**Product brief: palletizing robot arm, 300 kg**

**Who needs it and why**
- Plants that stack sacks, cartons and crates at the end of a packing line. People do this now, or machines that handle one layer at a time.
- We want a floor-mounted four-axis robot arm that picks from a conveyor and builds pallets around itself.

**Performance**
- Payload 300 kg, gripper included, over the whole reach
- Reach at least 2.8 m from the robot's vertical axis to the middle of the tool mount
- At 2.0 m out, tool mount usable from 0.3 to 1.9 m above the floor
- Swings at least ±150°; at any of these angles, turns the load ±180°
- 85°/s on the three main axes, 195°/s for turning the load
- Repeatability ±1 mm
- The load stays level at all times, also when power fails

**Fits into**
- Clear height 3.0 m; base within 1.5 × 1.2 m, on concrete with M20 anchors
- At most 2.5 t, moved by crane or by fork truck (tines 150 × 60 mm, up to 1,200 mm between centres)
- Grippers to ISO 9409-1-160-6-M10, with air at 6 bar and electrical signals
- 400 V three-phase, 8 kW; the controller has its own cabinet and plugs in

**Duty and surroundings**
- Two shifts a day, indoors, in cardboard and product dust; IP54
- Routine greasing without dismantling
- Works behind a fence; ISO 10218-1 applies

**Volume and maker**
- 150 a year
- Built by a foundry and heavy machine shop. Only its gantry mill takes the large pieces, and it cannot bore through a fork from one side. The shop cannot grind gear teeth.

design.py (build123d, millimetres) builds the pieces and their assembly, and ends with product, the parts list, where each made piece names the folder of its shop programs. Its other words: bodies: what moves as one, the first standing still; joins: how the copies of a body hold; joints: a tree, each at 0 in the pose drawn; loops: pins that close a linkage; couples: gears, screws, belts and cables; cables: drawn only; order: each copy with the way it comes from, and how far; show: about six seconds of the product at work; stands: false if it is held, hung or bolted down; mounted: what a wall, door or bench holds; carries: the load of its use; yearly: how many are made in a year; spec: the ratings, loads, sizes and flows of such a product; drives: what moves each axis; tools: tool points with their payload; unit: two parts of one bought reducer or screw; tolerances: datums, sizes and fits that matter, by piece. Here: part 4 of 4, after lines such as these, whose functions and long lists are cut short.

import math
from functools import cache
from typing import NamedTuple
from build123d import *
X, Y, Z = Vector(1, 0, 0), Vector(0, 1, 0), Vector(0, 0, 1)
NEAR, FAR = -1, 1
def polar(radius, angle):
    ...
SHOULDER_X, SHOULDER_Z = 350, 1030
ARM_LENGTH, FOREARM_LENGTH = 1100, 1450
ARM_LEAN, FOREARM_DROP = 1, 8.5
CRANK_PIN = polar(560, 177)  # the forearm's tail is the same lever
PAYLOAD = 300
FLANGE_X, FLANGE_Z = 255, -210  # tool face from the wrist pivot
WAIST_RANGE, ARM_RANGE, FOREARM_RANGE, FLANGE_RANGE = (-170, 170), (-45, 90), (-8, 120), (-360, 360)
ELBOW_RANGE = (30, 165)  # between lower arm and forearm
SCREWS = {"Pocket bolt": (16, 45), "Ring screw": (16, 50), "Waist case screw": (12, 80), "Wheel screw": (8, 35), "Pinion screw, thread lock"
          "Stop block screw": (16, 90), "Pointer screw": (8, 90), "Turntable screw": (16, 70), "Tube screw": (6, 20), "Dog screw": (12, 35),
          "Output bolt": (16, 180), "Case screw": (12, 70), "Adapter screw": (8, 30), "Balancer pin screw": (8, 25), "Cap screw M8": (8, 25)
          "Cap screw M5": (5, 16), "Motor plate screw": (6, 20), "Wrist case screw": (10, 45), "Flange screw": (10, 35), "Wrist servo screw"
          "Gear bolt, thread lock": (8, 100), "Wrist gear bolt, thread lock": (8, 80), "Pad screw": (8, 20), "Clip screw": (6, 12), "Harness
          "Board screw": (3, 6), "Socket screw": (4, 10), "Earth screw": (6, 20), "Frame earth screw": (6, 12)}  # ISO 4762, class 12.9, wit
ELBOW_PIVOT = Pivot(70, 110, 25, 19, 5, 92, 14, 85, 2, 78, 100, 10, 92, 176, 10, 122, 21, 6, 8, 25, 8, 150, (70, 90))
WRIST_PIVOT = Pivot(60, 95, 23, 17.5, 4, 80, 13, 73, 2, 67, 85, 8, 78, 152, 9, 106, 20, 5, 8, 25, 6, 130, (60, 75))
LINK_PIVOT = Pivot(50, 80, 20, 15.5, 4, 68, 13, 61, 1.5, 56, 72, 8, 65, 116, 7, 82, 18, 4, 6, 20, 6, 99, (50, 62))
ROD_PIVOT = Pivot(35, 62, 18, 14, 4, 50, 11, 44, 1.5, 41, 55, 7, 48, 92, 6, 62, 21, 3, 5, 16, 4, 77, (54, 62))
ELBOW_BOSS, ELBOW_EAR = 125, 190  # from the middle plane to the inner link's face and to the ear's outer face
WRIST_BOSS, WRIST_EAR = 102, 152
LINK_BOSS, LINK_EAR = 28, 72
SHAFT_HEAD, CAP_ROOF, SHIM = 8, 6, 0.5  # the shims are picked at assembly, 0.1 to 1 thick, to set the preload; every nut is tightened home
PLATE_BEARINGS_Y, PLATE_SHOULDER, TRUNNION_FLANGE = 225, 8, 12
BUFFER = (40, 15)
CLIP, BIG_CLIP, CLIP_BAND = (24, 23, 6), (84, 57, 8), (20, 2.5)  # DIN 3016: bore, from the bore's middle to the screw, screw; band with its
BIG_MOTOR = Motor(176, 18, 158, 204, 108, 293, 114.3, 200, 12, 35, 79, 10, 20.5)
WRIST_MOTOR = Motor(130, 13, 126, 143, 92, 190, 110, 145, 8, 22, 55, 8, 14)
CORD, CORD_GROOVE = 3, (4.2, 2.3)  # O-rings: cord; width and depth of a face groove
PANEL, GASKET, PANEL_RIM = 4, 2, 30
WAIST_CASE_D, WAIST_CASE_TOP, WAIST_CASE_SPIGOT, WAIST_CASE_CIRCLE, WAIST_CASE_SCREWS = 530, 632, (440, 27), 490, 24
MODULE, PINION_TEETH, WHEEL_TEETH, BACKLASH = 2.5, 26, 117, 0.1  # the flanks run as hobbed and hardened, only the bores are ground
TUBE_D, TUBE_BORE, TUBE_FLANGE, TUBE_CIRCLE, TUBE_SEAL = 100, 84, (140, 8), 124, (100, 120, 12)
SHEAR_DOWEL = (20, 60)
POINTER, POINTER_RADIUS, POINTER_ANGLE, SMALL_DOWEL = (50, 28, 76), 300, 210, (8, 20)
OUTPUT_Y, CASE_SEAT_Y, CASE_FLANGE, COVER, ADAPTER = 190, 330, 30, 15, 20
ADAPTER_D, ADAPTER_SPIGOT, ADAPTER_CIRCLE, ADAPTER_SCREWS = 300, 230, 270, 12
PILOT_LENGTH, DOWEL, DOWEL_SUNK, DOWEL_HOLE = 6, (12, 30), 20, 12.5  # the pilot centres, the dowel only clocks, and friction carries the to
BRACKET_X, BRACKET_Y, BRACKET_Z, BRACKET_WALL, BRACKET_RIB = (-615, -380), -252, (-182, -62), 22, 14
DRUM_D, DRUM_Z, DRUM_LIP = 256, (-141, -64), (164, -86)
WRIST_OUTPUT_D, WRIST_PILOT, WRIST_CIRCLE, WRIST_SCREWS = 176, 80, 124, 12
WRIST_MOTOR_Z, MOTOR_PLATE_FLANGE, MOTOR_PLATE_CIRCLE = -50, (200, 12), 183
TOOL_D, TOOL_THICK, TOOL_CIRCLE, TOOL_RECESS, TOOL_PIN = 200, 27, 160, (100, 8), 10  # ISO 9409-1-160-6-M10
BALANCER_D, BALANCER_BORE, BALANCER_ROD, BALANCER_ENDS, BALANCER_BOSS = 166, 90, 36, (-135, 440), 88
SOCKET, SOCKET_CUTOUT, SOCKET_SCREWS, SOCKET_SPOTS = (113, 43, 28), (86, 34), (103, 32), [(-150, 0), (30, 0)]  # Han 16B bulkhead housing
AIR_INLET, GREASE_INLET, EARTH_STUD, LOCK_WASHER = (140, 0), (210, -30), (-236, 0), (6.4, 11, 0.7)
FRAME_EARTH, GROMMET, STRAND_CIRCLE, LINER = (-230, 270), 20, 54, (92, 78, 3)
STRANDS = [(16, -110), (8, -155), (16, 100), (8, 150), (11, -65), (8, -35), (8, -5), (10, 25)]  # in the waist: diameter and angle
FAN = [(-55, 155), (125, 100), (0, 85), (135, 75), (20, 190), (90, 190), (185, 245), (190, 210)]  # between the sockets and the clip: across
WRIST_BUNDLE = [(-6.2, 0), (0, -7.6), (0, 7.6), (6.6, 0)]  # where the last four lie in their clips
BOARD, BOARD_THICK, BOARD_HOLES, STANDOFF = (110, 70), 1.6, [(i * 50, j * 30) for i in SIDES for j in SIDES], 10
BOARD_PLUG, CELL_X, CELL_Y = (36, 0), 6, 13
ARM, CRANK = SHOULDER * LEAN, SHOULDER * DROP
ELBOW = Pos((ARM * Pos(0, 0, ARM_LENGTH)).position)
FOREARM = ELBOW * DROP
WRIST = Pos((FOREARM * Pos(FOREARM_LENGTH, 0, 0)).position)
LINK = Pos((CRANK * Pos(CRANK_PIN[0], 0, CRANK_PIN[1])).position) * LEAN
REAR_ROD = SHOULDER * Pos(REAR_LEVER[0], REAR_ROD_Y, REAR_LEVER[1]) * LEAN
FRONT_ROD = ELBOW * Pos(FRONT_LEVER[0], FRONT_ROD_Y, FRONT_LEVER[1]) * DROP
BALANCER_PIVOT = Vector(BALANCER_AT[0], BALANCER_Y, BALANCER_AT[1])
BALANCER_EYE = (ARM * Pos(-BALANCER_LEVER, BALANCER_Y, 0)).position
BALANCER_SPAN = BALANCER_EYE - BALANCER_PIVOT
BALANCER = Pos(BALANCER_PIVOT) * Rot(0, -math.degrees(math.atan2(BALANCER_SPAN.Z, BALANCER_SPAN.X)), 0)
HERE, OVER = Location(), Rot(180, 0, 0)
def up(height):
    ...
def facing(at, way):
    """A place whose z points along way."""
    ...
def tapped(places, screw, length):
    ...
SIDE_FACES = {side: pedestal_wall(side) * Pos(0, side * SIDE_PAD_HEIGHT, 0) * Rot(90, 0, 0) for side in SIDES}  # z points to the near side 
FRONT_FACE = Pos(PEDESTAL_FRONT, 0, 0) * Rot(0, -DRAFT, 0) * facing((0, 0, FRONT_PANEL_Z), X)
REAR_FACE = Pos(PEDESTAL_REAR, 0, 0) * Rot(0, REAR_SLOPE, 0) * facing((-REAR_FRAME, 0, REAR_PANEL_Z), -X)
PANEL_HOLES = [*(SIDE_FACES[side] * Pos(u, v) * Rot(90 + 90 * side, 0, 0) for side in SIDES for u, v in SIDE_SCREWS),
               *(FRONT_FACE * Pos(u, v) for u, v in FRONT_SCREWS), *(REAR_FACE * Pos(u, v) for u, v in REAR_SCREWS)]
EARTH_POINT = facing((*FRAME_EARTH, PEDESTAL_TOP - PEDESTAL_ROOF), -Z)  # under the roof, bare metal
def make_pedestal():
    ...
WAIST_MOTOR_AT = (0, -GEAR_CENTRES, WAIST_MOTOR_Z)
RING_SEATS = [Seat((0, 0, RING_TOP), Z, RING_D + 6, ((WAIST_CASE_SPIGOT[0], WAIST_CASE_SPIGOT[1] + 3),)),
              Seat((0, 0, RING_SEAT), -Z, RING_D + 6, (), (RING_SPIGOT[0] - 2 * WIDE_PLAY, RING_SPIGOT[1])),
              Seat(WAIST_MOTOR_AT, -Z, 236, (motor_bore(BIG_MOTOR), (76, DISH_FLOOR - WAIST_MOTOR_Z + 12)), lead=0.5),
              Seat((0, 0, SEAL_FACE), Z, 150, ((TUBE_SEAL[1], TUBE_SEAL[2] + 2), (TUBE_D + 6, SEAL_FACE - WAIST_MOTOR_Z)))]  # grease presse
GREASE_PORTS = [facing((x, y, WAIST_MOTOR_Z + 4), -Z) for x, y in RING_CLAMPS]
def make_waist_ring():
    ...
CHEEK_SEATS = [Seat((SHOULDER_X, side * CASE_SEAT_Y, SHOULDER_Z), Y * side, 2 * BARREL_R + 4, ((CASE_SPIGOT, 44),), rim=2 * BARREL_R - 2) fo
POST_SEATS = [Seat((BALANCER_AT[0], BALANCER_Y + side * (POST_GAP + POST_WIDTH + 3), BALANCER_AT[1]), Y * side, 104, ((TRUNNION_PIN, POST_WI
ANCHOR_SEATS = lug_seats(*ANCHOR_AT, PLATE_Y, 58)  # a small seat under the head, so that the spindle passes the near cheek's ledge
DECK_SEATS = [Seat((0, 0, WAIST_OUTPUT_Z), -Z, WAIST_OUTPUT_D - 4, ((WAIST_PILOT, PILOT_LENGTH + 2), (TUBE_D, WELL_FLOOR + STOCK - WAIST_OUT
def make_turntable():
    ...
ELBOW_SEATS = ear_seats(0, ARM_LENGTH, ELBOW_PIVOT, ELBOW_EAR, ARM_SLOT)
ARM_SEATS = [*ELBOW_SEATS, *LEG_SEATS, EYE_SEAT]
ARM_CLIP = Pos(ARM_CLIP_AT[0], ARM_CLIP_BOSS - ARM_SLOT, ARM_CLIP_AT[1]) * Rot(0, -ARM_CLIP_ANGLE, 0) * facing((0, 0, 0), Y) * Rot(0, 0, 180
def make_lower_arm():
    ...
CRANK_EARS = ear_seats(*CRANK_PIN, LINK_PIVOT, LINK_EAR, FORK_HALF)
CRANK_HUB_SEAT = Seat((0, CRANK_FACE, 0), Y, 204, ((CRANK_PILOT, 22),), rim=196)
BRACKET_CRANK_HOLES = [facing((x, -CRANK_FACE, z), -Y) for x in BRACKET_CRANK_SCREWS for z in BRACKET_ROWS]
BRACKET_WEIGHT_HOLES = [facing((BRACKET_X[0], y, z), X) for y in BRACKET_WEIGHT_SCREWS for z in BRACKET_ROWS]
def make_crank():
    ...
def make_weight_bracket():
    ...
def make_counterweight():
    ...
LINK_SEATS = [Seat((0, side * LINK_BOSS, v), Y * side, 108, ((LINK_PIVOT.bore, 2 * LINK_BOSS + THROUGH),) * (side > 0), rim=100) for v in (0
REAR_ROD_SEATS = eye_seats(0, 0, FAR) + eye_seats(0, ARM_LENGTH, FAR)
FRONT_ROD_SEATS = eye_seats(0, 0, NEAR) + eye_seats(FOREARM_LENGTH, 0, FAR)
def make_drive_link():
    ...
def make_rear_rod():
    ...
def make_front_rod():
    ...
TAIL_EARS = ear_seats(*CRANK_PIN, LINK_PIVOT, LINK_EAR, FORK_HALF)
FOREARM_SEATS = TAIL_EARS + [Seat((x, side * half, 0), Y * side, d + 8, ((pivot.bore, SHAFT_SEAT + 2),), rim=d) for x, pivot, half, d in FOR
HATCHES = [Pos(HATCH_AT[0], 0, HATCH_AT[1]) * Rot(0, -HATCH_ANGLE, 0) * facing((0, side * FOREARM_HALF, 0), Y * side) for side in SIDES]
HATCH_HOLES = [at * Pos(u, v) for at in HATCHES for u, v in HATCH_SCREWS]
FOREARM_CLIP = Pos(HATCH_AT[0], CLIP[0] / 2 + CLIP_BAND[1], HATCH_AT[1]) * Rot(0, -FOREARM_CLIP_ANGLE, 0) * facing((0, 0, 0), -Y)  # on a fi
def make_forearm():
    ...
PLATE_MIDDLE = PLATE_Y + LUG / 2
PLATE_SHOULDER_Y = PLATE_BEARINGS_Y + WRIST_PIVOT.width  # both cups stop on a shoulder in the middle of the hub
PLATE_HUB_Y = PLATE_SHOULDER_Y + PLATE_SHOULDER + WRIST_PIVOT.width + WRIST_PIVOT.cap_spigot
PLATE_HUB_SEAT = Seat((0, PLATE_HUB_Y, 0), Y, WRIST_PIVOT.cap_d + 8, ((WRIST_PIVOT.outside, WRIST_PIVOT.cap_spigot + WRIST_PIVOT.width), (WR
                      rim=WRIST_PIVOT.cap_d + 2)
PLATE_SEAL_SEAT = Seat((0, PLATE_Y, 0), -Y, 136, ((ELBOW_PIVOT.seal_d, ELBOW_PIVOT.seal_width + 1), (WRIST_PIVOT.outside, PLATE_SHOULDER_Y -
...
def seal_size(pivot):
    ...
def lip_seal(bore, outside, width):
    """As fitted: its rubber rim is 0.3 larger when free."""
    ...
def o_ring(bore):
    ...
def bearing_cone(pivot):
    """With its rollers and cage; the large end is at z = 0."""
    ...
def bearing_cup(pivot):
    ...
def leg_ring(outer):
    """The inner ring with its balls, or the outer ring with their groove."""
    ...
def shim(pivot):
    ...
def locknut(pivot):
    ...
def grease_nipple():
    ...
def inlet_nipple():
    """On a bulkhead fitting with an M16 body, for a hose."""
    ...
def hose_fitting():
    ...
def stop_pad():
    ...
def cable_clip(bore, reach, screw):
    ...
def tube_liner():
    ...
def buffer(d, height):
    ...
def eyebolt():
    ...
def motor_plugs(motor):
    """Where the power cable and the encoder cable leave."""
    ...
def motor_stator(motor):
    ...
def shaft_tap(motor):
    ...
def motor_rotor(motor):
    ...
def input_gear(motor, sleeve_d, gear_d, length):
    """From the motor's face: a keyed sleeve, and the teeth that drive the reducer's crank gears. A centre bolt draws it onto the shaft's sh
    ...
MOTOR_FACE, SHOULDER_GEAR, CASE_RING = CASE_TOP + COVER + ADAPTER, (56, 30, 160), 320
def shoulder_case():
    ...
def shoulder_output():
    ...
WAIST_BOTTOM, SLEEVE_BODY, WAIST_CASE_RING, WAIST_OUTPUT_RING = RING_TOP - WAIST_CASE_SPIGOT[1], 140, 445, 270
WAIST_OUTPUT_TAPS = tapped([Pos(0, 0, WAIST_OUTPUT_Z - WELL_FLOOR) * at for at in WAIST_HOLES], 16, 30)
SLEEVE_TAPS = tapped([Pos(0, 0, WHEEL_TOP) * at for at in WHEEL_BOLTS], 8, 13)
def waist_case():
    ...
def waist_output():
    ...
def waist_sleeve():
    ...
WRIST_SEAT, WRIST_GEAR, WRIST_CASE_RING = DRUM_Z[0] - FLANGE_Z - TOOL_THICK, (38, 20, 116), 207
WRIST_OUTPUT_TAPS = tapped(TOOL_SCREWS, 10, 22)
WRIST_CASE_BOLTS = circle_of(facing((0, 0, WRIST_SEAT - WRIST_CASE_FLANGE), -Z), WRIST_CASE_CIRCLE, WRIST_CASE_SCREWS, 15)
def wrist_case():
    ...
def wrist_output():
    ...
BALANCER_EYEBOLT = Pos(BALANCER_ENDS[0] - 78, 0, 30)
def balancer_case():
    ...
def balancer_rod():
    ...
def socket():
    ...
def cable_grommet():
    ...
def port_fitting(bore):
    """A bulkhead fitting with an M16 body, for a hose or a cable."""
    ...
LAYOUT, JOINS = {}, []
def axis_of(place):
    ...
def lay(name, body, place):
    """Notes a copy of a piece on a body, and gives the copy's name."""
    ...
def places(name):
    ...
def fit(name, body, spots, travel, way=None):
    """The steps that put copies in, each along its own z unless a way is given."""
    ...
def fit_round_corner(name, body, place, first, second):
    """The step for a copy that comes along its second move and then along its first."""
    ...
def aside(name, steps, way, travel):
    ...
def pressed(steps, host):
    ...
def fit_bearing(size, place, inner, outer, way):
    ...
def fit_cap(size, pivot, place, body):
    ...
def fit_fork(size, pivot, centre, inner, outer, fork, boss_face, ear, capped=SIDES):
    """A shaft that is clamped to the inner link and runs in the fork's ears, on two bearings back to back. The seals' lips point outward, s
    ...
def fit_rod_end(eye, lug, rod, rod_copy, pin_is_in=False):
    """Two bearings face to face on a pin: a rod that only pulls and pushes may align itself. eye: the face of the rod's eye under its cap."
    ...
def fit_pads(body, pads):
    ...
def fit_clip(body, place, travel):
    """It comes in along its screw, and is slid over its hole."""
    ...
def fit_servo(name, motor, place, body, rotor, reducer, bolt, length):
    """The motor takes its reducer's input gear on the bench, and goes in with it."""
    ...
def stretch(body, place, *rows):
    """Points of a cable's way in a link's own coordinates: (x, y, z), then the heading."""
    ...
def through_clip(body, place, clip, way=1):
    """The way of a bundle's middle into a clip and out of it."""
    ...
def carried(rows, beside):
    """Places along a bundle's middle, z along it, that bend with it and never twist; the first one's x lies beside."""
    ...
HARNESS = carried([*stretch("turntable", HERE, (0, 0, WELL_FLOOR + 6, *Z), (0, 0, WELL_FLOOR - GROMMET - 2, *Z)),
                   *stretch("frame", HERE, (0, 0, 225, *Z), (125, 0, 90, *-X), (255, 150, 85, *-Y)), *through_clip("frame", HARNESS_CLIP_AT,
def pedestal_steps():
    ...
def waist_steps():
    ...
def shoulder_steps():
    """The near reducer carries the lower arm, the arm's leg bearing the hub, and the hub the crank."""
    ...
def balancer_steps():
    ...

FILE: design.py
def arm_steps():
    elbow, tail = ARM * Pos(0, 0, ARM_LENGTH), Pos(CRANK_PIN[0], 0, CRANK_PIN[1])
    trunnion, plate_axis = elbow * facing((0, ELBOW_EAR, 0), Y), ELBOW * facing((0, 0, 0), Y)
    forearm = [{"put": [lay("Forearm", "forearm", FOREARM)]}, *fit_clip("forearm", FOREARM * FOREARM_CLIP, 130)]
    plate = [{"put": [lay("Elbow plate", "elbow plate", ELBOW)]}, *fit_bearing("Wrist", plate_axis * up(PLATE_BEARINGS_Y), "lower arm", "elbow plate", -Y),
             *pressed(fit("Elbow seal", "elbow plate", ELBOW * PLATE_SEAL_SEAT.place * up(-ELBOW_PIVOT.seal_width - 1), 30), "Elbow plate-1"),
             *fit("Rod pin", "elbow plate", ELBOW * PLATE_LUG_SEATS[3].place, 130, -Y)]  # the forearm leaves no room to put it in later
    return [*aside("forearm", forearm, Z, 260), *fit_fork("Elbow", ELBOW_PIVOT, elbow, "forearm", "lower arm", "Lower arm-1", ELBOW_BOSS, ELBOW_EAR, [NEAR]),
            *fit("Drive link", "drive link", LINK, 150, -X),
            *fit_fork("Link", LINK_PIVOT, CRANK * tail, "drive link", "crank", "Crank-1", LINK_BOSS, LINK_EAR), *fit_fork("Link", LINK_PIVOT, FOREARM * tail, "drive link", "forearm", "Forearm-1", LINK_BOSS, LINK_EAR),
            *fit("Plate trunnion", "lower arm", trunnion, 30), *fit("Cap screw M8", "lower arm", [trunnion * hole.place for hole in TRUNNION_HOLES], 40),
            *aside("elbow plate", plate, Y, 100), *fit("Plate spacer", "lower arm", plate_axis * up(PLATE_SHOULDER_Y), 70), *fit("Wrist shim", "lower arm", plate_axis * up(PLATE_SHOULDER_Y + PLATE_SPACER), 70),
            *fit_bearing("Wrist", trunnion * up(PLATE_NUT) * OVER, "lower arm", "elbow plate", Y), *fit("Wrist locknut", "lower arm", trunnion * up(PLATE_NUT), 30),
            *fit_cap("Wrist", WRIST_PIVOT, plate_axis * up(PLATE_HUB_Y), "elbow plate")]


WRIST_MOTOR_AT = WRIST * Pos(FLANGE_X, 0, WRIST_MOTOR_Z) * Rot(0, 0, 180)
TOOL = WRIST * Pos(FLANGE_X, 0, FLANGE_Z)


def wrist_steps():
    plate, output, motor = WRIST * Pos(FLANGE_X, 0, DRUM_LIP[1]), TOOL * up(TOOL_THICK), WRIST_MOTOR_AT
    reducer = [{"put": [lay("Wrist reducer output", "flange", output), lay("Wrist reducer case", "wrist", output)]},  # on the press, with the output's back on the anvil
               *pressed(fit("Small dowel", "flange", output * Pos(-WRIST_CIRCLE / 2, 0, -SMALL_DOWEL[1] / 2), 30, -Z), "Wrist reducer output-1")]
    wrist = [{"put": [lay("Wrist housing", "wrist", WRIST)]}, *(step for at in TOOL_PORTS for step in fit_round_corner("Port fitting", "wrist", WRIST * at, Y * -90, Z * 300)),
             *fit("Motor plate O-ring", "wrist", plate * up(CORD_GROOVE[1] / 2), 80, -Z), *fit("Wrist motor plate", "wrist", plate, 110, -Z), *fit("Motor plate screw", "wrist", [plate * at for at in MOTOR_PLATE_SCREWS], 80),
             *fit("Wrist case O-ring", "wrist", output * up(WRIST_SEAT - CORD_GROOVE[1] / 2), 20, -Z),
             *aside("wrist reducer", reducer, -Z, 110), *fit("Wrist case screw", "wrist", [output * at for at in WRIST_CASE_BOLTS], 70),
             *fit("Tool flange", "flange", TOOL, 30, -Z), *fit("Flange screw", "flange", [TOOL * at * up(-TOOL_SUNK) for at in TOOL_SCREWS], 60),
             *fit_servo("Wrist servo", WRIST_MOTOR, motor, "wrist", "wrist rotor", "Wrist", "Wrist gear bolt, thread lock", WRIST_GEAR[2]),
             *fit("Grease nipple", "wrist", [WRIST * at for at in DRUM_NIPPLES], 20), *fit_pads("wrist", [WRIST * WRIST_PAD])]
    return [*aside("wrist", wrist, X, 200), *fit_fork("Wrist", WRIST_PIVOT, WRIST, "forearm", "wrist", "Wrist housing-1", WRIST_BOSS, WRIST_EAR)]


def rod_steps():
    steps = fit("Rear rod", "rear rod", REAR_ROD, 80, Y)
    for seat, lug in zip(REAR_ROD_SEATS[::2], ("turntable", "elbow plate")):
        steps += fit_rod_end(REAR_ROD * seat.place, lug, "rear rod", "Rear rod-1", lug == "elbow plate")
    steps += fit("Front rod", "front rod", FRONT_ROD, 130, Z)
    for seat, lug in zip(FRONT_ROD_SEATS[::2], ("elbow plate", "wrist")):
        steps += fit_rod_end(FRONT_ROD * seat.place, lug, "front rod", "Front rod-1")
    return steps


def counterweight_steps():
    weight = [{"put": [lay("Counterweight", "crank", CRANK)]}, *fit("Weight bracket", "crank", CRANK, 40, X),
              *fit("Bracket screw", "crank", [CRANK * at * up(BRACKET_WALL) for at in BRACKET_WEIGHT_HOLES], 60)]
    return [*aside("counterweight", weight, -Y, 120), *fit("Bracket screw", "crank", [CRANK * at * up(BRACKET_WALL) for at in BRACKET_CRANK_HOLES], 60)]


REAR_OUTSIDE = REAR_FACE * up(GASKET + PANEL)
BOARD_AT = FRONT_FACE * up(GASKET + PANEL - STANDOFF) * OVER


def cover_steps():
    steps = []
    for side, face in SIDE_FACES.items():
        way = [-side * v for v in axis_of(face)]
        steps += fit("Side gasket", "frame", face * up(-GASKET * (side > 0)), 20, way) + fit("Side panel", "frame", face * up(-GASKET - PANEL if side > 0 else GASKET), 20, way)
    inward = axis_of(BOARD_AT)
    front = [{"put": [lay("Front panel", "frame", FRONT_FACE * up(GASKET))]},
             *pressed(fit("Board standoff", "frame", [BOARD_AT * Pos(u, v, -STANDOFF) for u, v in BOARD_HOLES], 20, axis_of(FRONT_FACE)), "Front panel-1"),
             *fit("Battery board", "frame", BOARD_AT, 20, inward), *fit("Board screw", "frame", [BOARD_AT * Pos(u, v, BOARD_THICK) for u, v in BOARD_HOLES], 15)]
    inside = REAR_FACE * up(GASKET)
    earth = inside * Pos(*EARTH_STUD) * OVER
    rear = [{"put": [lay("Connector panel", "frame", inside)]}, *fit("Power socket", "frame", REAR_OUTSIDE * Pos(*SOCKET_SPOTS[0]), 30), *fit("Signal socket", "frame", REAR_OUTSIDE * Pos(*SOCKET_SPOTS[1]), 30),
            *fit("Socket screw", "frame", [inside * hole.place * up(5) for hole in CONNECTOR_TAPS], 20),
            *fit("Port fitting", "frame", REAR_OUTSIDE * Pos(*AIR_INLET), 40), *fit("Fitting nut", "frame", inside * Pos(*AIR_INLET) * OVER, 40),
            *fit("Grease inlet", "frame", REAR_OUTSIDE * Pos(*GREASE_INLET), 40), *fit("Fitting nut", "frame", inside * Pos(*GREASE_INLET) * OVER, 40),
            *fit("Earth screw", "frame", REAR_OUTSIDE * Pos(*EARTH_STUD), 30), *fit("Earth lock washer", "frame", earth, 30), *fit("Earth nut", "frame", earth * up(LOCK_WASHER[2]), 30)]
    return [*steps, *fit("Front gasket", "frame", FRONT_FACE, 20), *aside("front panel", front, axis_of(FRONT_FACE), 50),
            *fit("Connector gasket", "frame", REAR_FACE, 20), *aside("connector panel", rear, axis_of(REAR_FACE), 50), *fit("Panel screw", "frame", [at * up(GASKET + PANEL) for at in PANEL_HOLES], 25),
            *fit("Forearm cover", "forearm", [FOREARM * at for at in HATCHES], 15), *fit("Cover screw", "forearm", [FOREARM * at * up(PANEL) for at in HATCH_HOLES], 20)]


ORDER = [*pedestal_steps(), *waist_steps(), *shoulder_steps(), *arm_steps(), *balancer_steps(), *wrist_steps(), *rod_steps(), *counterweight_steps(), *cover_steps()]


def copies(name, piece):
    return [place * piece for place in places(name)]


def screws(name):
    return copies(name, cap_screw(*SCREWS[name]))


if __name__ == "__main__":
    assembly = Compound(children=[
        *copies("Pedestal", make_pedestal()),  # Pedestal
        *copies("Pocket strap", make_pocket_strap()),  # Pocket strap
        *copies("Fork pocket", make_fork_pocket()),  # Fork pocket
        *copies("Pocket gusset", make_pocket_gusset()),  # Pocket gusset
        *copies("Lifting arch", make_lifting_arch()),  # Lifting arch
        *copies("Side gasket", make_side_gasket()),  # Side gasket
        *copies("Side panel", make_side_panel()),  # Side panel
        *copies("Front gasket", make_front_gasket()),  # Front gasket
        *copies("Front panel", make_front_panel()),  # Front panel
        *copies("Connector gasket", make_connector_gasket()),  # Connector gasket
        *copies("Connector panel", make_connector_panel()),  # Connector panel
        *copies("Floor gasket", make_floor_gasket()),  # Floor gasket
        *copies("Floor panel", make_floor_panel()),  # Floor panel
        *copies("Battery board", make_battery_board()),  # Battery board
        *copies("Waist ring", make_waist_ring()),  # Waist ring
        *copies("Waist wheel", make_waist_wheel()),  # Waist wheel
        *copies("Waist pinion", make_waist_pinion()),  # Waist pinion
        *copies("Pinion washer", make_pinion_washer()),  # Pinion washer
        *copies("Stop block", make_stop_block()),  # Stop block
        *copies("Zero pointer", make_zero_pointer()),  # Zero pointer
        *copies("Turntable", make_turntable()),  # Turntable
        *copies("Cable tube", make_cable_tube()),  # Cable tube
        *copies("Waist dog", make_waist_dog()),  # Waist dog
        *copies("Reducer cover", make_reducer_cover()),  # Reducer cover
        *copies("Motor adapter", make_motor_adapter()),  # Motor adapter
        *copies("Lower arm", make_lower_arm()),  # Lower arm
        *copies("Crank", make_crank()),  # Crank
        *copies("Crank hub", make_crank_hub()),  # Crank hub
        *copies("Weight bracket", make_weight_bracket()),  # Weight bracket
        *copies("Counterweight", make_counterweight()),  # Counterweight
        *copies("Balancer pin", make_balancer_pin()),  # Balancer pin
        *copies("Eye pin", make_eye_pin()),  # Eye pin
        *copies("Drive link", make_drive_link()),  # Drive link
        *copies("Forearm", make_forearm()),  # Forearm
        *copies("Forearm cover", make_forearm_cover()),  # Forearm cover
        *copies("Plate trunnion", make_plate_trunnion()),  # Plate trunnion
        *copies("Plate spacer", make_spacer(WRIST_PIVOT, PLATE_SPACER)),  # Plate spacer
        *copies("Elbow plate", make_elbow_plate()),  # Elbow plate
        *copies("Rear rod", make_rear_rod()),  # Rear rod
        *copies("Front rod", make_front_rod()),  # Front rod
        *copies("Rod pin", make_rod_pin()),  # Rod pin
        *copies("Wrist housing", make_wrist_housing()),  # Wrist housing
        *copies("Wrist motor plate", make_wrist_motor_plate()),  # Wrist motor plate
        *copies("Tool flange", make_tool_flange()),  # Tool flange
        *copies("Elbow shaft", make_shaft(ELBOW_PIVOT, ELBOW_EAR)),  # Elbow shaft
        *copies("Elbow spacer", make_spacer(ELBOW_PIVOT, ELBOW_SPACER)),  # Elbow spacer
        *copies("Elbow cap", make_cap(ELBOW_PIVOT)),  # Elbow cap
        *copies("Elbow bearing cone", bearing_cone(ELBOW_PIVOT)),  # Elbow bearing cone
        *copies("Elbow bearing cup", bearing_cup(ELBOW_PIVOT)),  # Elbow bearing cup
        *copies("Elbow locknut", locknut(ELBOW_PIVOT)),  # Elbow locknut
        *copies("Elbow shim", shim(ELBOW_PIVOT)),  # Elbow shim
        *copies("Elbow seal", lip_seal(*seal_size(ELBOW_PIVOT))),  # Elbow seal
        *copies("Wrist shaft", make_shaft(WRIST_PIVOT, WRIST_EAR)),  # Wrist shaft
        *copies("Wrist spacer", make_spacer(WRIST_PIVOT, WRIST_SPACER)),  # Wrist spacer
        *copies("Wrist cap", make_cap(WRIST_PIVOT)),  # Wrist cap
        *copies("Wrist bearing cone", bearing_cone(WRIST_PIVOT)),  # Wrist bearing cone
        *copies("Wrist bearing cup", bearing_cup(WRIST_PIVOT)),  # Wrist bearing cup
        *copies("Wrist locknut", locknut(WRIST_PIVOT)),  # Wrist locknut
        *copies("Wrist shim", shim(WRIST_PIVOT)),  # Wrist shim
        *copies("Wrist seal", lip_seal(*seal_size(WRIST_PIVOT))),  # Wrist seal
        *copies("Link shaft", make_shaft(LINK_PIVOT, LINK_EAR)),  # Link shaft
        *copies("Link spacer", make_spacer(LINK_PIVOT, LINK_SPACER)),  # Link spacer
        *copies("Link cap", make_cap(LINK_PIVOT)),  # Link cap
        *copies("Link bearing cone", bearing_cone(LINK_PIVOT)),  # Link bearing cone
        *copies("Link bearing cup", bearing_cup(LINK_PIVOT)),  # Link bearing cup
        *copies("Link locknut", locknut(LINK_PIVOT)),  # Link locknut
        *copies("Link shim", shim(LINK_PIVOT)),  # Link shim
        *copies("Link seal", lip_seal(*seal_size(LINK_PIVOT))),  # Link seal
        *copies("Rod spacer", make_spacer(ROD_PIVOT, ROD_SPACER)),  # Rod spacer
        *copies("Rod collar", make_spacer(ROD_PIVOT, ROD_PIVOT.cage)),  # Rod collar
        *copies("Rod cap", make_cap(ROD_PIVOT)),  # Rod cap
        *copies("Rod bearing cone", bearing_cone(ROD_PIVOT)),  # Rod bearing cone
        *copies("Rod bearing cup", bearing_cup(ROD_PIVOT)),  # Rod bearing cup
        *copies("Rod locknut", locknut(ROD_PIVOT)),  # Rod locknut
        *copies("Rod shim", shim(ROD_PIVOT)),  # Rod shim
        *copies("Rod seal", lip_seal(*seal_size(ROD_PIVOT))),  # Rod seal
        *copies("Tube seal", lip_seal(*TUBE_SEAL)),  # Tube seal
        *copies("Servo stator", motor_stator(BIG_MOTOR)),  # Servo stator
        *copies("Servo rotor", motor_rotor(BIG_MOTOR)),  # Servo rotor
        *copies("Wrist servo stator", motor_stator(WRIST_MOTOR)),  # Wrist servo stator
        *copies("Wrist servo rotor", motor_rotor(WRIST_MOTOR)),  # Wrist servo rotor
        *copies("Waist reducer case", waist_case()),  # Waist reducer case
        *copies("Waist reducer output", waist_output()),  # Waist reducer output
        *copies("Waist reducer sleeve", waist_sleeve()),  # Waist reducer sleeve
        *copies("Shoulder reducer case", shoulder_case()),  # Shoulder reducer case
        *copies("Shoulder reducer output", shoulder_output()),  # Shoulder reducer output
        *copies("Shoulder reducer input", input_gear(BIG_MOTOR, *SHOULDER_GEAR)),  # Shoulder reducer input
        *copies("Wrist reducer case", wrist_case()),  # Wrist reducer case
        *copies("Wrist reducer output", wrist_output()),  # Wrist reducer output
        *copies("Wrist reducer input", input_gear(WRIST_MOTOR, *WRIST_GEAR)),  # Wrist reducer input
        *copies("Leg bearing inner ring", leg_ring(False)),  # Leg bearing inner ring
        *copies("Leg bearing outer ring", leg_ring(True)),  # Leg bearing outer ring
        *copies("Balancer case", balancer_case()),  # Balancer case
        *copies("Balancer rod", balancer_rod()),  # Balancer rod
        *copies("Buffer", buffer(*BUFFER)),  # Buffer
        *copies("Stop pad", stop_pad()),  # Stop pad
        *copies("Eyebolt", eyebolt()),  # Eyebolt
        *copies("Grease nipple", grease_nipple()),  # Grease nipple
        *copies("Grease plug", grease_plug()),  # Grease plug
        *copies("Grease inlet", inlet_nipple()),  # Grease inlet
        *copies("Hose fitting", hose_fitting()),  # Hose fitting
        *copies("Power socket", socket()),  # Power socket
        *copies("Signal socket", socket()),  # Signal socket
        *copies("Port fitting", port_fitting(10)),  # Port fitting
        *copies("Servo O-ring", o_ring(108)),  # Servo O-ring
        *copies("Wrist servo O-ring", o_ring(104)),  # Wrist servo O-ring
        *copies("Adapter O-ring", o_ring(ADAPTER_SPIGOT)),  # Adapter O-ring
        *copies("Waist case O-ring", o_ring(WAIST_CASE_RING)),  # Waist case O-ring
        *copies("Wrist case O-ring", o_ring(WRIST_CASE_RING)),  # Wrist case O-ring
        *copies("Waist output O-ring", o_ring(WAIST_OUTPUT_RING)),  # Waist output O-ring
        *copies("Tube O-ring", o_ring(TUBE_D + 1)),  # Tube O-ring
        *copies("Motor plate O-ring", o_ring(DRUM_LIP[0] + 1)),  # Motor plate O-ring
        *copies("Cable grommet", cable_grommet()),  # Cable grommet
        *copies("Tube liner", tube_liner()),  # Tube liner
        *copies("Harness clip", cable_clip(*BIG_CLIP)),  # Harness clip
        *copies("Cable clip", cable_clip(*CLIP)),  # Cable clip
        *screws("Frame earth screw"),  # Frame earth screw
        *copies("Case O-ring", o_ring(CASE_RING)),  # Case O-ring
        *copies("Output dowel", dowel(*DOWEL)),  # Output dowel
        *copies("Small dowel", dowel(*SMALL_DOWEL)),  # Small dowel
        *copies("Shear dowel", dowel(*SHEAR_DOWEL)),  # Shear dowel
        *copies("Board standoff", sleeve(3, 4.2, STANDOFF, 0.1)),  # Board standoff
        *copies("Earth nut", hex_nut(6, 10, 5.2)),  # Earth nut
        *copies("Earth lock washer", sleeve(*LOCK_WASHER, 0.1)),  # Earth lock washer
        *copies("Fitting nut", hex_nut(16, 24, 8)),  # Fitting nut
        *copies("Panel screw", button_screw(16)),  # Panel screw
        *copies("Cover screw", button_screw(12)),  # Cover screw
        *screws("Pocket bolt"),  # Pocket bolt
        *screws("Ring screw"),  # Ring screw
        *screws("Waist case screw"),  # Waist case screw
        *screws("Wheel screw"),  # Wheel screw
        *screws("Pinion screw, thread lock"),  # Pinion screw, thread lock
        *screws("Servo screw"),  # Servo screw
        *screws("Stop block screw"),  # Stop block screw
        *screws("Pointer screw"),  # Pointer screw
        *screws("Turntable screw"),  # Turntable screw
        *screws("Tube screw"),  # Tube screw
        *screws("Dog screw"),  # Dog screw
        *screws("Hub screw"),  # Hub screw
        *screws("Output bolt"),  # Output bolt
        *screws("Case screw"),  # Case screw
        *screws("Adapter screw"),  # Adapter screw
        *screws("Balancer pin screw"),  # Balancer pin screw
        *screws("Cap screw M8"),  # Cap screw M8
        *screws("Cap screw M6"),  # Cap screw M6
        *screws("Cap screw M5"),  # Cap screw M5
        *screws("Motor plate screw"),  # Motor plate screw
        *screws("Wrist case screw"),  # Wrist case screw
        *screws("Flange screw"),  # Flange screw
        *screws("Wrist servo screw"),  # Wrist servo screw
        *screws("Bracket screw"),  # Bracket screw
        *screws("Gear bolt, thread lock"),  # Gear bolt, thread lock
        *screws("Wrist gear bolt, thread lock"),  # Wrist gear bolt, thread lock
        *screws("Pad screw"),  # Pad screw
        *screws("Clip screw"),  # Clip screw
        *screws("Harness screw"),  # Harness screw
        *screws("Board screw"),  # Board screw
        *screws("Socket screw"),  # Socket screw
        *screws("Earth screw"),  # Earth screw
    ])


# ======== The product
RED, GREY, LIGHT, DARK = "#f2553f paint", "#625d5f paint", "#7d7a7b paint", "#454244 paint"
IRON, ALLOY, C45, MILD, S355 = "ductile iron", "alloy steel 42CrMo4", "steel C45", "mild steel S235", "structural steel S355"


def made(name, material, finish, threads=()):
    return {name: {"folder": name.lower().replace(" ", "_"), "material": material, "finish": finish, **({"threads": list(threads)} if threads else {})}}


def bought(name, what, finish=None, material=None, grams=None, threads=None):
    words = {"finish": finish, "material": material, "grams": grams, "threads": threads}
    return {name: {"bought": what, **{key: value for key, value in words.items() if value}}}


def pivot_parts(size, pivot, number, grams, ring="shim ring DIN 988"):
    bearing = f"tapered roller bearing {number}, {pivot.bore} x {pivot.outside} x {pivot.width}"
    return (bought(f"{size} bearing cone", bearing, "steel", "bearing steel 100Cr6", round(0.62 * grams)) | bought(f"{size} bearing cup", bearing, "steel", "bearing steel 100Cr6", round(0.38 * grams))
            | bought(f"{size} locknut", f"slotted locknut GUK M{pivot.bore} x {pivot.pitch} with nylon insert", "steel", C45, None, [thread(False, pivot.bore, pivot.pitch, (0, 0, 0), (0, 0, pivot.nut_width))])
            | bought(f"{size} shim", f"{ring} {pivot.shim[0]} x {pivot.shim[1]} x {SHIM}", "steel", "spring steel")
            | seal_part(f"{size} seal", *seal_size(pivot)) | made(f"{size} spacer", C45, "blackened steel") | made(f"{size} cap", C45, LIGHT))


def seal_part(name, bore, outside, width):
    return bought(name, f"radial lip seal {bore} x {outside} x {width}, DIN 3760", "black rubber", "rubber NBR")


SERVO = "AC servo motor 7 kW 2000 rpm 33.4 N m, 3000 rpm and 100 N m at most, 176 frame, 400 V 13 A, with 24 V brake 55 N m, absolute encoder, thermal protector and oil seal on the shaft"
WRIST_SERVO = "AC servo motor 2 kW 2000 rpm 9.55 N m, 3000 rpm and 28.6 N m at most, 130 frame, 400 V 6 A, with 24 V brake 14 N m, absolute encoder, thermal protector and oil seal on the shaft"
WAIST_RATIO, SHOULDER_RATIO, WRIST_RATIO = 37.34, 203.5, 81
WAIST_REDUCER = f"hollow cycloidal reducer, RV-500C class, ratio {WAIST_RATIO}, 4900 N m, with main bearings and centre gear sleeve"
SHOULDER_REDUCER = f"cycloidal reducer, RV-700N class, ratio {SHOULDER_RATIO}, 7000 N m, with main bearings and input gear"
WRIST_REDUCER = f"cycloidal reducer, RV-110E class, ratio {WRIST_RATIO}, 1078 N m, with main bearings and input gear"
GAS_SPRING = "nitrogen gas spring, robot balance cylinder, pull 14 kN, stroke 300, with trunnion bushes and rod eye bearing"
LEG_RINGS = "sealed ball bearing 61852-2RS, 260 x 320 x 28"

PIECES = (
    made("Pedestal", "cast iron", GREY) | made("Waist ring", IRON, GREY) | made("Counterweight", "cast iron", RED)
    | {name: piece for casting in ("Turntable", "Lower arm", "Crank", "Weight bracket", "Drive link", "Forearm", "Elbow plate", "Rear rod", "Front rod", "Wrist housing") for name, piece in made(casting, IRON, RED).items()}
    | made("Pocket strap", S355, GREY) | made("Fork pocket", S355, GREY) | made("Pocket gusset", S355, GREY) | made("Lifting arch", S355, GREY)
    | made("Side panel", "steel DC01", GREY) | made("Front panel", "steel DC01", GREY) | made("Connector panel", "steel DC01", GREY) | made("Floor panel", "steel DC01", GREY) | made("Forearm cover", "steel DC01", RED)
    | made("Side gasket", "rubber NBR", "black rubber") | made("Front gasket", "rubber NBR", "black rubber") | made("Connector gasket", "rubber NBR", "black rubber") | made("Floor gasket", "rubber NBR", "black rubber")
    | made("Waist wheel", "case-hardening steel 16MnCr5", "steel") | made("Waist pinion", "case-hardening steel 16MnCr5", "steel") | made("Pinion washer", C45, "blackened steel")
    | made("Cable tube", C45, "blackened steel") | made("Waist dog", S355, RED) | made("Stop block", C45, GREY) | made("Zero pointer", MILD, DARK)
    | made("Crank hub", C45, "blackened steel") | made("Reducer cover", C45, RED) | made("Motor adapter", C45, RED) | made("Wrist motor plate", C45, RED) | made("Tool flange", C45, "blackened steel")
    | made("Balancer pin", ALLOY, "blackened steel") | made("Eye pin", ALLOY, "blackened steel", [thread(True, ROD_PIVOT.bore, ROD_PIVOT.pitch, (0, 0, EYE_PIN.start), (0, 0, 4 - EYE_GRIP))])
    | made("Elbow shaft", ALLOY, "steel", [nut_thread(ELBOW_PIVOT, shaft_shape(ELBOW_PIVOT, ELBOW_EAR))]) | made("Wrist shaft", ALLOY, "steel", [nut_thread(WRIST_PIVOT, shaft_shape(WRIST_PIVOT, WRIST_EAR))])
    | made("Link shaft", ALLOY, "steel", [nut_thread(LINK_PIVOT, shaft_shape(LINK_PIVOT, LINK_EAR))]) | made("Rod pin", ALLOY, LIGHT, [nut_thread(ROD_PIVOT, ROD_PIN)])
    | made("Plate trunnion", ALLOY, "blackened steel", [nut_thread(WRIST_PIVOT, TRUNNION)]) | made("Plate spacer", C45, "blackened steel") | made("Rod collar", C45, "blackened steel") | made("Battery board", "FR4", "green")
    | pivot_parts("Elbow", ELBOW_PIVOT, 32014, 840) | pivot_parts("Wrist", WRIST_PIVOT, 32012, 590) | pivot_parts("Link", LINK_PIVOT, 32010, 370) | pivot_parts("Rod", ROD_PIVOT, 32007, 220, "shim for a bearing's outer ring,")
    | seal_part("Tube seal", *TUBE_SEAL)
    | bought("Servo stator", SERVO, DARK, "steel", 24000) | bought("Servo rotor", SERVO, "steel", "steel", 9000, threads_of(shaft_tap(BIG_MOTOR)))
    | bought("Wrist servo stator", WRIST_SERVO, GREY, "steel", 7000) | bought("Wrist servo rotor", WRIST_SERVO, "steel", "steel", 2600, threads_of(shaft_tap(WRIST_MOTOR)))
    | bought("Waist reducer case", WAIST_REDUCER, GREY, "steel", 56000) | bought("Waist reducer output", WAIST_REDUCER, DARK, "steel", 93000, threads_of(WAIST_OUTPUT_TAPS))
    | bought("Waist reducer sleeve", WAIST_REDUCER, "steel", "steel", 5500, threads_of(SLEEVE_TAPS))
    | bought("Shoulder reducer case", SHOULDER_REDUCER, RED, "steel", 24000) | bought("Shoulder reducer output", SHOULDER_REDUCER, DARK, "steel", 77000) | bought("Shoulder reducer input", SHOULDER_REDUCER, "steel", "steel", 1400)
    | bought("Wrist reducer case", WRIST_REDUCER, GREY, "steel", 5500) | bought("Wrist reducer output", WRIST_REDUCER, DARK, "steel", 11500, threads_of(WRIST_OUTPUT_TAPS))
    | bought("Wrist reducer input", WRIST_REDUCER, "steel", "steel", 450)
    | bought("Leg bearing inner ring", LEG_RINGS, "steel", "bearing steel 100Cr6", 2200) | bought("Leg bearing outer ring", LEG_RINGS, "steel", "bearing steel 100Cr6", 2600)
    | bought("Balancer case", GAS_SPRING, GREY, "steel", 38000, threads_of(tapped([BALANCER_EYEBOLT], 10, 20))) | bought("Balancer rod", GAS_SPRING, "chrome", "steel", 7500)
    | bought("Buffer", "polyurethane buffer 40 x 15 with M8 stud", "black rubber", "TPU", 40, stud(8, 10))
    | bought("Stop pad", "polyurethane stop block 70 x 50 x 40, 90 Shore A, bonded to a steel plate, for two M8 screws", "#e04a38 plastic", "TPU", 330)
    | bought("Eyebolt", "lifting eyebolt DIN 580 M10", "blackened steel", "steel", 110, stud(10, 17)) | bought("Grease nipple", "flush grease nipple DIN 3405 M6", "blackened steel", "steel", 2, stud(6, 6))
    | bought("Power socket", "heavy-duty socket, Han 16B bulkhead housing with modules, 12 poles of 40 A, 12 of 10 A and earth, 400 V", "light grey paint", "aluminium", 260)
    | bought("Signal socket", "heavy-duty socket, Han 16B bulkhead housing, 40 poles, 250 V 10 A", "light grey paint", "aluminium", 240)
    | bought("Port fitting", "bulkhead fitting M16 for a 10 mm hose or cable", "nickel", "brass", 35, stud(16, 26))
    | bought("Servo O-ring", "ORING 108x3") | bought("Wrist servo O-ring", "ORING 104x3") | bought("Adapter O-ring", f"ORING {ADAPTER_SPIGOT}x3") | bought("Case O-ring", f"ORING {CASE_RING}x3")
    | bought("Waist case O-ring", f"ORING {WAIST_CASE_RING}x3") | bought("Wrist case O-ring", f"ORING {WRIST_CASE_RING}x3")
    | bought("Waist output O-ring", f"ORING {WAIST_OUTPUT_RING}x3") | bought("Tube O-ring", f"ORING {TUBE_D + 1}x3") | bought("Motor plate O-ring", f"ORING {DRUM_LIP[0] + 1}x3")
    | bought("Grease inlet", "bulkhead fitting M16 with a cone grease nipple, for an 8 mm grease hose", "zinc steel", "steel", 50, stud(16, 26))
    | bought("Hose fitting", "straight screw-in fitting M10 for an 8 mm grease hose", "zinc steel", "steel", 18, stud(10, 7)) | bought("Tube liner", f"snap bushing for an {TUBE_BORE} mm hole", "black plastic", "PA6")
    | bought("Harness clip", f"rubber-lined cable clip DIN 3016, {BIG_CLIP[0]} x {CLIP_BAND[0]}", "zinc steel", "steel", 75) | bought("Cable clip", f"rubber-lined cable clip DIN 3016, {CLIP[0]} x {CLIP_BAND[0]}", "zinc steel", "steel", 25)
    | bought("Shear dowel", "hardened dowel pin ISO 8734 20 x 60", "steel", "bearing steel 100Cr6")
    | bought("Cable grommet", f"split cable grommet {TUBE_BORE} x {GROMMET} for eight strands, with strain relief", "black rubber", "rubber NBR")
    | bought("Output dowel", "ISO2338 12x30") | bought("Small dowel", "ISO2338 8x20") | bought("Grease plug", "ISO4026 M10x10") | bought("Board standoff", "STANDOFF M3x10")
    | bought("Earth nut", "ISO4032 M6") | bought("Earth lock washer", "toothed lock washer DIN 6798 A 6.4", "zinc steel", "spring steel") | bought("Fitting nut", "ISO4035 M16") | bought("Panel screw", "ISO7380 M6x16", "blackened steel") | bought("Cover screw", "ISO7380 M6x12", "blackened steel")
    | {name: {"bought": f"ISO4762 M{d}x{length}", "finish": "blackened steel"} for name, (d, length) in SCREWS.items()})

BODIES = {"frame": []}
for piece, spots in LAYOUT.items():
    for number, (body, place) in enumerate(spots, 1):
        BODIES.setdefault(body, []).append(f"{piece}-{number}")


def point(place, u=0.0, v=0.0):
    return list((place * Pos(u, 0, v)).position)


def hinge(name, on, moves, at, axis=Y, **words):
    return {"name": name, "type": "hinge", "on": on, "moves": moves, "at": list(at), "axis": list(axis), **words}


def loop(first, second, at):
    return {"between": [first, second], "at": list(at), "axis": list(Y)}


def servo(joint, motor, number, rated, peak, speed):
    return {"joint": joint, "by": [f"{motor} stator-{number}", f"{motor} rotor-{number}"], "rated": rated, "peak": peak, "speed": speed, "brake": True}


def leaves(body, plug):
    return stretch(body, plug, (0, 0, 0, *Z))


def enters(body, plug):
    return stretch(body, plug, (0, 0, 0, *-Z))


def socket_pins(number, across):
    return REAR_OUTSIDE * Pos(*SOCKET_SPOTS[number], -14) * Pos(across, 0) * OVER


def in_bundle(spots, x, y):
    return [row for body, place in spots for row in stretch(body, place, (x, y, 0, *Z))]


def through_waist(source, strand):
    return [*leaves("frame", source), *stretch("frame", HERE, (-200, *FAN[strand], 0.6, 0.7, -0.35)), *in_bundle(HARNESS, *polar(STRAND_CIRCLE / 2, STRANDS[strand][1]))]


def to_shoulder_motor(side, strand, plug):
    """Across the deck and out of the cheek's front window; strand 0 is the power cable, 1 the encoder's."""
    x, y, z = plug.position
    rows = [(-4 - 24 * strand, side * 50, 764, 0.2, side * 0.7, 0.7), (55 - 45 * strand, side * (122 + 10 * strand), 790, 0.8, side * 0.6, 0), (282 - 22 * strand, side * 262, 764, 0.15, side, 0)]
    rows += [(x - 105 - 18 * strand, y + 55, z - 80, -0.1, -0.6, 0.8) if side == NEAR else (x + 8 - 26 * strand, y - 60, z - 140, -0.1, 0.7, 0.7)]
    return [*stretch("turntable", HERE, *rows), *enters("turntable", plug)]


# Between its two clips the wrist's bundle hangs in a bow across the lower arm, which pays out what the elbow takes as it opens; a wave in the forearm does so for the wrist
WRIST_WAY = carried([*through_clip("lower arm", ARM * ARM_CLIP, CLIP, -1),
                     *stretch("lower arm", ARM, (100, -84, 215, 0.55, 0.45, 0.7), (185, 150, 480, 0.05, 0.15, 1), (115, -95, 770, -0.35, -0.2, 1), (72, -20, 935, 0.1, 0.35, 1)),
                     *stretch("forearm", FOREARM, (144, 0, 62, 0.1, 0, 1)), *through_clip("forearm", FOREARM * FOREARM_CLIP, CLIP),
                     *stretch("forearm", FOREARM, (310, -15, 195, 1, -0.2, 0), (600, -66, 150, 1, 0, -0.25), (930, 66, 62, 1, 0, -0.2), (1250, 0, 26, 1, -0.1, 0), (1400, 0, 84, 0.75, 0, 0.65))], Y)

def to_wrist(strand, *last_rows):
    """Past the shoulder's axis, up inside the lower arm, round the elbow, and out of the forearm's nose."""
    beside = -122 + 13 * strand
    return [*stretch("turntable", HERE, (85 + 8 * strand, beside + 48 + 3 * strand, 775, 1, -0.5, 0.25), (232, beside, 868, 0.45, 0, 1)),
            *in_bundle(WRIST_WAY, *WRIST_BUNDLE[strand]), *stretch("wrist", WRIST, *last_rows)]


def gauged(place, d, size, position=None, depth=3):
    """A bore or a seat, so deep under a place."""
    return {"at": list((place * up(-depth)).position), "d": d, "size": size, "ra": 1.6, **({"position": position} if position else {})}


def held_close(*seats, size="H7", position=0.2):
    """The first bore of each seat."""
    return [gauged(seat.place, seat.bores[0][0], size, position) for seat in seats]


def second_bores(*seats, size="H8"):
    return [gauged(seat.place, seat.bores[1][0], size, depth=seat.bores[1][1] - 3) for seat in seats]


def turned_to(steps, size, *numbers):
    """Some steps of a turned piece."""
    return [gauged(up(steps[k][1]), steps[k][0], size, depth=2) for k in numbers]


def cable(d, *ways, finish="black rubber"):
    return {"d": d, "finish": finish, "through": [row for way in ways for row in way]}


WAIST_PLUGS, NEAR_PLUGS, FAR_PLUGS = ([motor * plug for plug in motor_plugs(BIG_MOTOR)] for motor in places("Servo stator"))
WRIST_PLUGS = [WRIST_MOTOR_AT * plug for plug in motor_plugs(WRIST_MOTOR)]
EARTH_TIP = REAR_OUTSIDE * Pos(*EARTH_STUD, -SCREWS["Earth screw"][1]) * OVER
AIR_PORT, SIGNAL_PORT = (WRIST * at * up(14) for at in TOOL_PORTS)

# The controller, with its four drives and their capacitor bank, the contactors and the two-channel stop circuit
# Rails, from the cabinet's 400 V three-phase supply, 8 kVA:
#   motor phases  400 V from the drives, 13 A rated and 40 A peak (wrist 6 A, 18 A peak)   power socket, on its 40 A poles; the stop circuit opens the contactors
#   brakes        24 V, 2 A each at most (wrist 0.8 A), from the drives' brake outputs           power socket; they close when the rail drops
#   encoders      5 V, 0.1 A each, from the drives                                         signal socket
#   backup        3.3 V, 0.3 mA, from two lithium cells on the battery board               signal socket, joined there to the four encoder cables
#   gripper       24 V, 2 A, from the input/output board; air at 6 bar                     signal socket, air inlet
# Axis       driver    motor and brake            encoder and thermistor
#   waist    drive 1   cable 1, 4 x 4 + 2 x 1     cable 2, 4 shielded pairs
#   shoulder drive 2   cable 3, 4 x 4 + 2 x 1     cable 4
#   crank    drive 3   cable 5, 4 x 4 + 2 x 1     cable 6
#   flange   drive 4   cable 7, 4 x 1.5 + 2 x 1   cable 8
# Cable 9 carries the gripper's supply and switches, 10 is its air hose, 11 the battery lead; 12 and 13 earth the connector panel and the pedestal, 14 is the waist's grease line, and each
# motor cable has an earth core. The braided sleeves round both bundles, the ring lugs and the hose's couplings are left out
CABLES = [
    cable(16, leaves("frame", socket_pins(0, -30)), enters("frame", WAIST_PLUGS[0])),
    cable(8, leaves("frame", socket_pins(1, -35)), enters("frame", WAIST_PLUGS[1])),
    cable(STRANDS[0][0], through_waist(socket_pins(0, -10), 0), to_shoulder_motor(NEAR, 0, NEAR_PLUGS[0])),
    cable(STRANDS[1][0], through_waist(socket_pins(1, -21), 1), to_shoulder_motor(NEAR, 1, NEAR_PLUGS[1])),
    cable(STRANDS[2][0], through_waist(socket_pins(0, 30), 2), to_shoulder_motor(FAR, 0, FAR_PLUGS[0])),
    cable(STRANDS[3][0], through_waist(socket_pins(1, 21), 3), to_shoulder_motor(FAR, 1, FAR_PLUGS[1])),
    cable(STRANDS[4][0], through_waist(socket_pins(0, 10), 4), to_wrist(0, (108, 8, 8, 0.5, 0.3, -0.8), (205, 78, -42, 1, 0.2, 0), (302, 80, -42, *X), (343, 81, -18, 0.5, 0, 0.87), (343, 82, 29, -0.5, 0, 0.87)), enters("wrist", WRIST_PLUGS[0])),
    cable(STRANDS[5][0], through_waist(socket_pins(1, -7), 5), to_wrist(1, (100, 34, -2, 0.4, 0.3, -0.9), (205, 95, -48, 1, 0.15, 0), (295, 96, -48, *X), (362, 92, 18, *Z)), enters("wrist", WRIST_PLUGS[1])),
    cable(STRANDS[6][0], through_waist(socket_pins(1, 7), 6), to_wrist(2), enters("wrist", SIGNAL_PORT)),
    cable(STRANDS[7][0], through_waist(REAR_OUTSIDE * Pos(*AIR_INLET, -26) * OVER, 7), to_wrist(3), enters("wrist", AIR_PORT), finish="blue plastic"),
    cable(4, leaves("frame", BOARD_AT * Pos(*BOARD_PLUG, BOARD_THICK + 7)), stretch("frame", HERE, (0, 110, 220, *-X)), enters("frame", socket_pins(1, 35))),
    cable(5, leaves("frame", socket_pins(0, -30) * Pos(0, 14)), stretch("frame", socket_pins(0, -58), (0, 7, 29, -1, -0.25, 0)), enters("frame", EARTH_TIP), finish="green plastic"),
    cable(5, leaves("frame", EARTH_TIP), stretch("frame", HERE, (-300, -130, 380, 0.1, 1, 0.1)), enters("frame", EARTH_POINT * up(LOCK_WASHER[2] + SCREWS["Frame earth screw"][0])), finish="green plastic"),
    cable(8, leaves("frame", REAR_OUTSIDE * Pos(*GREASE_INLET, -26) * OVER), stretch("frame", HERE, (-130, 175, 315, 1, -0.2, 0.2)), enters("frame", GREASE_PORTS[0] * up(16))),
]

# Positions are those that the gantry holds from a casting's datums: 0.2 across a long one, less across a short one. Of two bores on one axis, the second is zeroed on the first and runs within 0.03 of it.
FITS = {"Waist ring": held_close(RING_SEATS[0], RING_SEATS[2], position=0.08) + held_close(RING_SEATS[3], size="H8", position=0.08),
        "Turntable": held_close(*CHEEK_SEATS, *POST_SEATS, ANCHOR_SEATS[1]) + held_close(*DECK_SEATS, size="H8"),
        "Lower arm": held_close(*ARM_SEATS) + second_bores(*ELBOW_SEATS), "Crank": held_close(*CRANK_EARS, CRANK_HUB_SEAT, position=0.1) + second_bores(*CRANK_EARS),
        "Forearm": held_close(*FOREARM_SEATS) + second_bores(*TAIL_EARS), "Drive link": held_close(*LINK_SEATS[1::2]),
        "Elbow plate": held_close(PLATE_HUB_SEAT, *PLATE_LUG_SEATS[1::2], position=0.1) + held_close(PLATE_SEAL_SEAT, size="H8", position=0.1) + second_bores(PLATE_SEAL_SEAT, size="H7"),
        "Wrist housing": [*held_close(*WRIST_EARS, DRUM_SEAT, WRIST_LUG_SEATS[1], position=0.1), *second_bores(*WRIST_EARS), gauged(DRUM_SEAT.place, DRUM_LIP[0], "H7", depth=DRUM_SEAT.bores[2][1] - 5)],
        **{name: held_close(*seats[::2]) + second_bores(*seats[::2]) for name, seats in (("Rear rod", REAR_ROD_SEATS), ("Front rod", FRONT_ROD_SEATS))},
        **{name: turned_to(shaft_shape(pivot, ear).outside, "h6", 1) for name, pivot, ear in (("Elbow shaft", ELBOW_PIVOT, ELBOW_EAR), ("Wrist shaft", WRIST_PIVOT, WRIST_EAR), ("Link shaft", LINK_PIVOT, LINK_EAR))},
        "Rod pin": turned_to(ROD_PIN.outside, "h6", 1), "Eye pin": turned_to(EYE_PIN.outside, "h6", 1, 2), "Balancer pin": turned_to(BALANCER_PIN.outside, "h7", 0),
        "Plate trunnion": turned_to(TRUNNION.outside, "h6", 4), "Waist dog": turned_to(DOG.outside, "h7", 0), "Cable tube": turned_to(CABLE_TUBE.outside, "h8", 0),
        "Crank hub": turned_to(CRANK_HUB.outside, "h6", 0, 2) + turned_to(CRANK_HUB.inside, "H7", 1),
        "Reducer cover": turned_to(REDUCER_COVER.outside, "h6", 0) + turned_to(REDUCER_COVER.inside, "H7", 0),
        "Motor adapter": turned_to(MOTOR_ADAPTER.outside, "h6", 0) + turned_to(MOTOR_ADAPTER.inside, "H7", 1),
        "Wrist motor plate": turned_to(MOTOR_PLATE.outside, "h6", 1) + turned_to(MOTOR_PLATE.inside, "H7", 1), "Tool flange": turned_to(TOOL_FLANGE.inside, "H7", 0, 1)}

product = {
    "name": "Four-axis palletizing robot arm, 300 kg",
    "yearly": 150,
    "pieces": PIECES,
    "bodies": BODIES,
    "joins": JOINS,
    "joints": [
        hinge("waist", "frame", "turntable", (0, 0, WAIST_CASE_TOP), Z, range=list(WAIST_RANGE)),
        # The controller and two pairs of pads also keep the angle between the arms within ELBOW_RANGE; "after" names the setting at which each axis has its whole range.
        hinge("shoulder", "turntable", "lower arm", (SHOULDER_X, -CASE_SEAT_Y + 50, SHOULDER_Z), range=[a - ARM_LEAN for a in ARM_RANGE], after={"crank": 90 + ARM_RANGE[1] - ELBOW_RANGE[1] - FOREARM_DROP}),
        hinge("crank", "turntable", "crank", (SHOULDER_X, CASE_SEAT_Y - 50, SHOULDER_Z), range=[a - FOREARM_DROP for a in FOREARM_RANGE], after={"shoulder": FOREARM_RANGE[1] + ELBOW_RANGE[0] - 90 - ARM_LEAN}),
        # The pivots of the linkage and the balancer have no range of their own: the loops move them.
        hinge("elbow", "lower arm", "forearm", point(ELBOW)),
        hinge("link foot", "crank", "drive link", point(LINK)),
        hinge("plate hub", "lower arm", "elbow plate", (ELBOW * Pos(0, PLATE_MIDDLE, 0)).position),
        hinge("rear rod foot", "turntable", "rear rod", point(REAR_ROD)),
        hinge("wrist pivot", "forearm", "wrist", point(WRIST)),
        hinge("front rod root", "elbow plate", "front rod", point(FRONT_ROD)),
        hinge("flange", "wrist", "flange", point(TOOL, 0, 60), Z, range=list(FLANGE_RANGE)),
        hinge("balancer trunnion", "turntable", "balancer", BALANCER_PIVOT),
        {"name": "balancer stroke", "type": "slide", "on": "balancer", "moves": "balancer rod", "at": point(BALANCER, BALANCER_ENDS[1]), "axis": list(BALANCER_SPAN.normalized())},
        hinge("waist input", "frame", "waist input", (0, 0, 590), Z),
        hinge("waist rotor", "frame", "waist rotor", WAIST_MOTOR_AT, Z),
        hinge("arm rotor", "turntable", "arm rotor", (SHOULDER_X, -OUTPUT_Y - MOTOR_FACE, SHOULDER_Z)),
        hinge("crank rotor", "turntable", "crank rotor", (SHOULDER_X, OUTPUT_Y + MOTOR_FACE, SHOULDER_Z)),
        hinge("wrist rotor", "wrist", "wrist rotor", point(WRIST_MOTOR_AT), Z),
    ],
    "loops": [loop("drive link", "forearm", point(LINK, 0, ARM_LENGTH)), loop("rear rod", "elbow plate", point(REAR_ROD, 0, ARM_LENGTH)),
              loop("front rod", "wrist", point(FRONT_ROD, FOREARM_LENGTH)), loop("balancer rod", "lower arm", BALANCER_EYE)],
    "couples": [
        {"follows": "waist input", "drive": "waist", "ratio": -WAIST_RATIO, "between": ["Waist reducer sleeve-1", "Waist reducer output-1"], "unit": True},
        {"follows": "waist rotor", "drive": "waist input", "ratio": -WHEEL_TEETH / PINION_TEETH, "between": ["Waist pinion-1", "Waist wheel-1"]},
        {"follows": "arm rotor", "drive": "shoulder", "ratio": SHOULDER_RATIO, "between": ["Shoulder reducer input-1", "Shoulder reducer output-1"], "unit": True},
        {"follows": "crank rotor", "drive": "crank", "ratio": SHOULDER_RATIO, "between": ["Shoulder reducer input-2", "Shoulder reducer output-2"], "unit": True},
        {"follows": "wrist rotor", "drive": "flange", "ratio": WRIST_RATIO, "between": ["Wrist reducer input-1", "Wrist reducer output-1"], "unit": True},
    ],
    # Motor torque x ratio x 0.85 to 0.88; the peaks of the three large axes are their reducers' limits. With the payload, the crank holds 5,160 N m at most,
    # and the shoulder 8,090, of which the balancer takes 3,490; the levelling rods and the drive link carry the rest to the turntable and the crank.
    "drives": [servo("waist", "Servo", 1, 4750, 12250, 85), servo("shoulder", "Servo", 2, 6000, 17500, 85), servo("crank", "Servo", 3, 6000, 17500, 85), servo("flange", "Wrist servo", 1, 660, 1950, 195)],
    "tools": [{"on": "Tool flange-1", "at": point(TOOL), "payload_kg": PAYLOAD}],
    "cables": CABLES,
    "order": ORDER,
    "show": [{"move": {"shoulder": 35, "crank": 48}, "seconds": 1.2}, {"move": {"shoulder": 5, "crank": 10}, "seconds": 0.9},
             {"move": {"waist": -100, "flange": 180}, "seconds": 1.5}, {"move": {"shoulder": 70, "crank": 40}, "seconds": 1.2},
             {"move": {"shoulder": 10, "crank": 5}, "seconds": 1}, {"move": {"waist": 0, "flange": 0, "shoulder": 0, "crank": 0}, "seconds": 1.4}],
    "carries": [{"on": ["Tool flange-1"], "newtons": round(9.81 * PAYLOAD)}],
    "stands": False,  # it is bolted to the floor by eight M20 anchors, and works behind a fence, as its open linkage needs
    "mounted": ["Pedestal-1"],
    "tolerances": {**{name: {"general": "ISO 2768-mK", "features": features} for name, features in FITS.items()}, "together": [["Stop block", "Waist ring"], ["Crank hub", "Crank"]]},
    # IP54 holds for motors, sockets, reducers and pivots; the pedestal is closed with gaskets, and the links have open cable ways
    "spec": {"grams": 2070000, "volts": 400, "watts": 8000, "ip": 54,
             "flows": [{"of": "air", "bar": 6, "in": point(REAR_OUTSIDE * Pos(*AIR_INLET), 0, 10), "out": point(WRIST * TOOL_PORTS[0], 0, -22), "bore": 6}]},
}
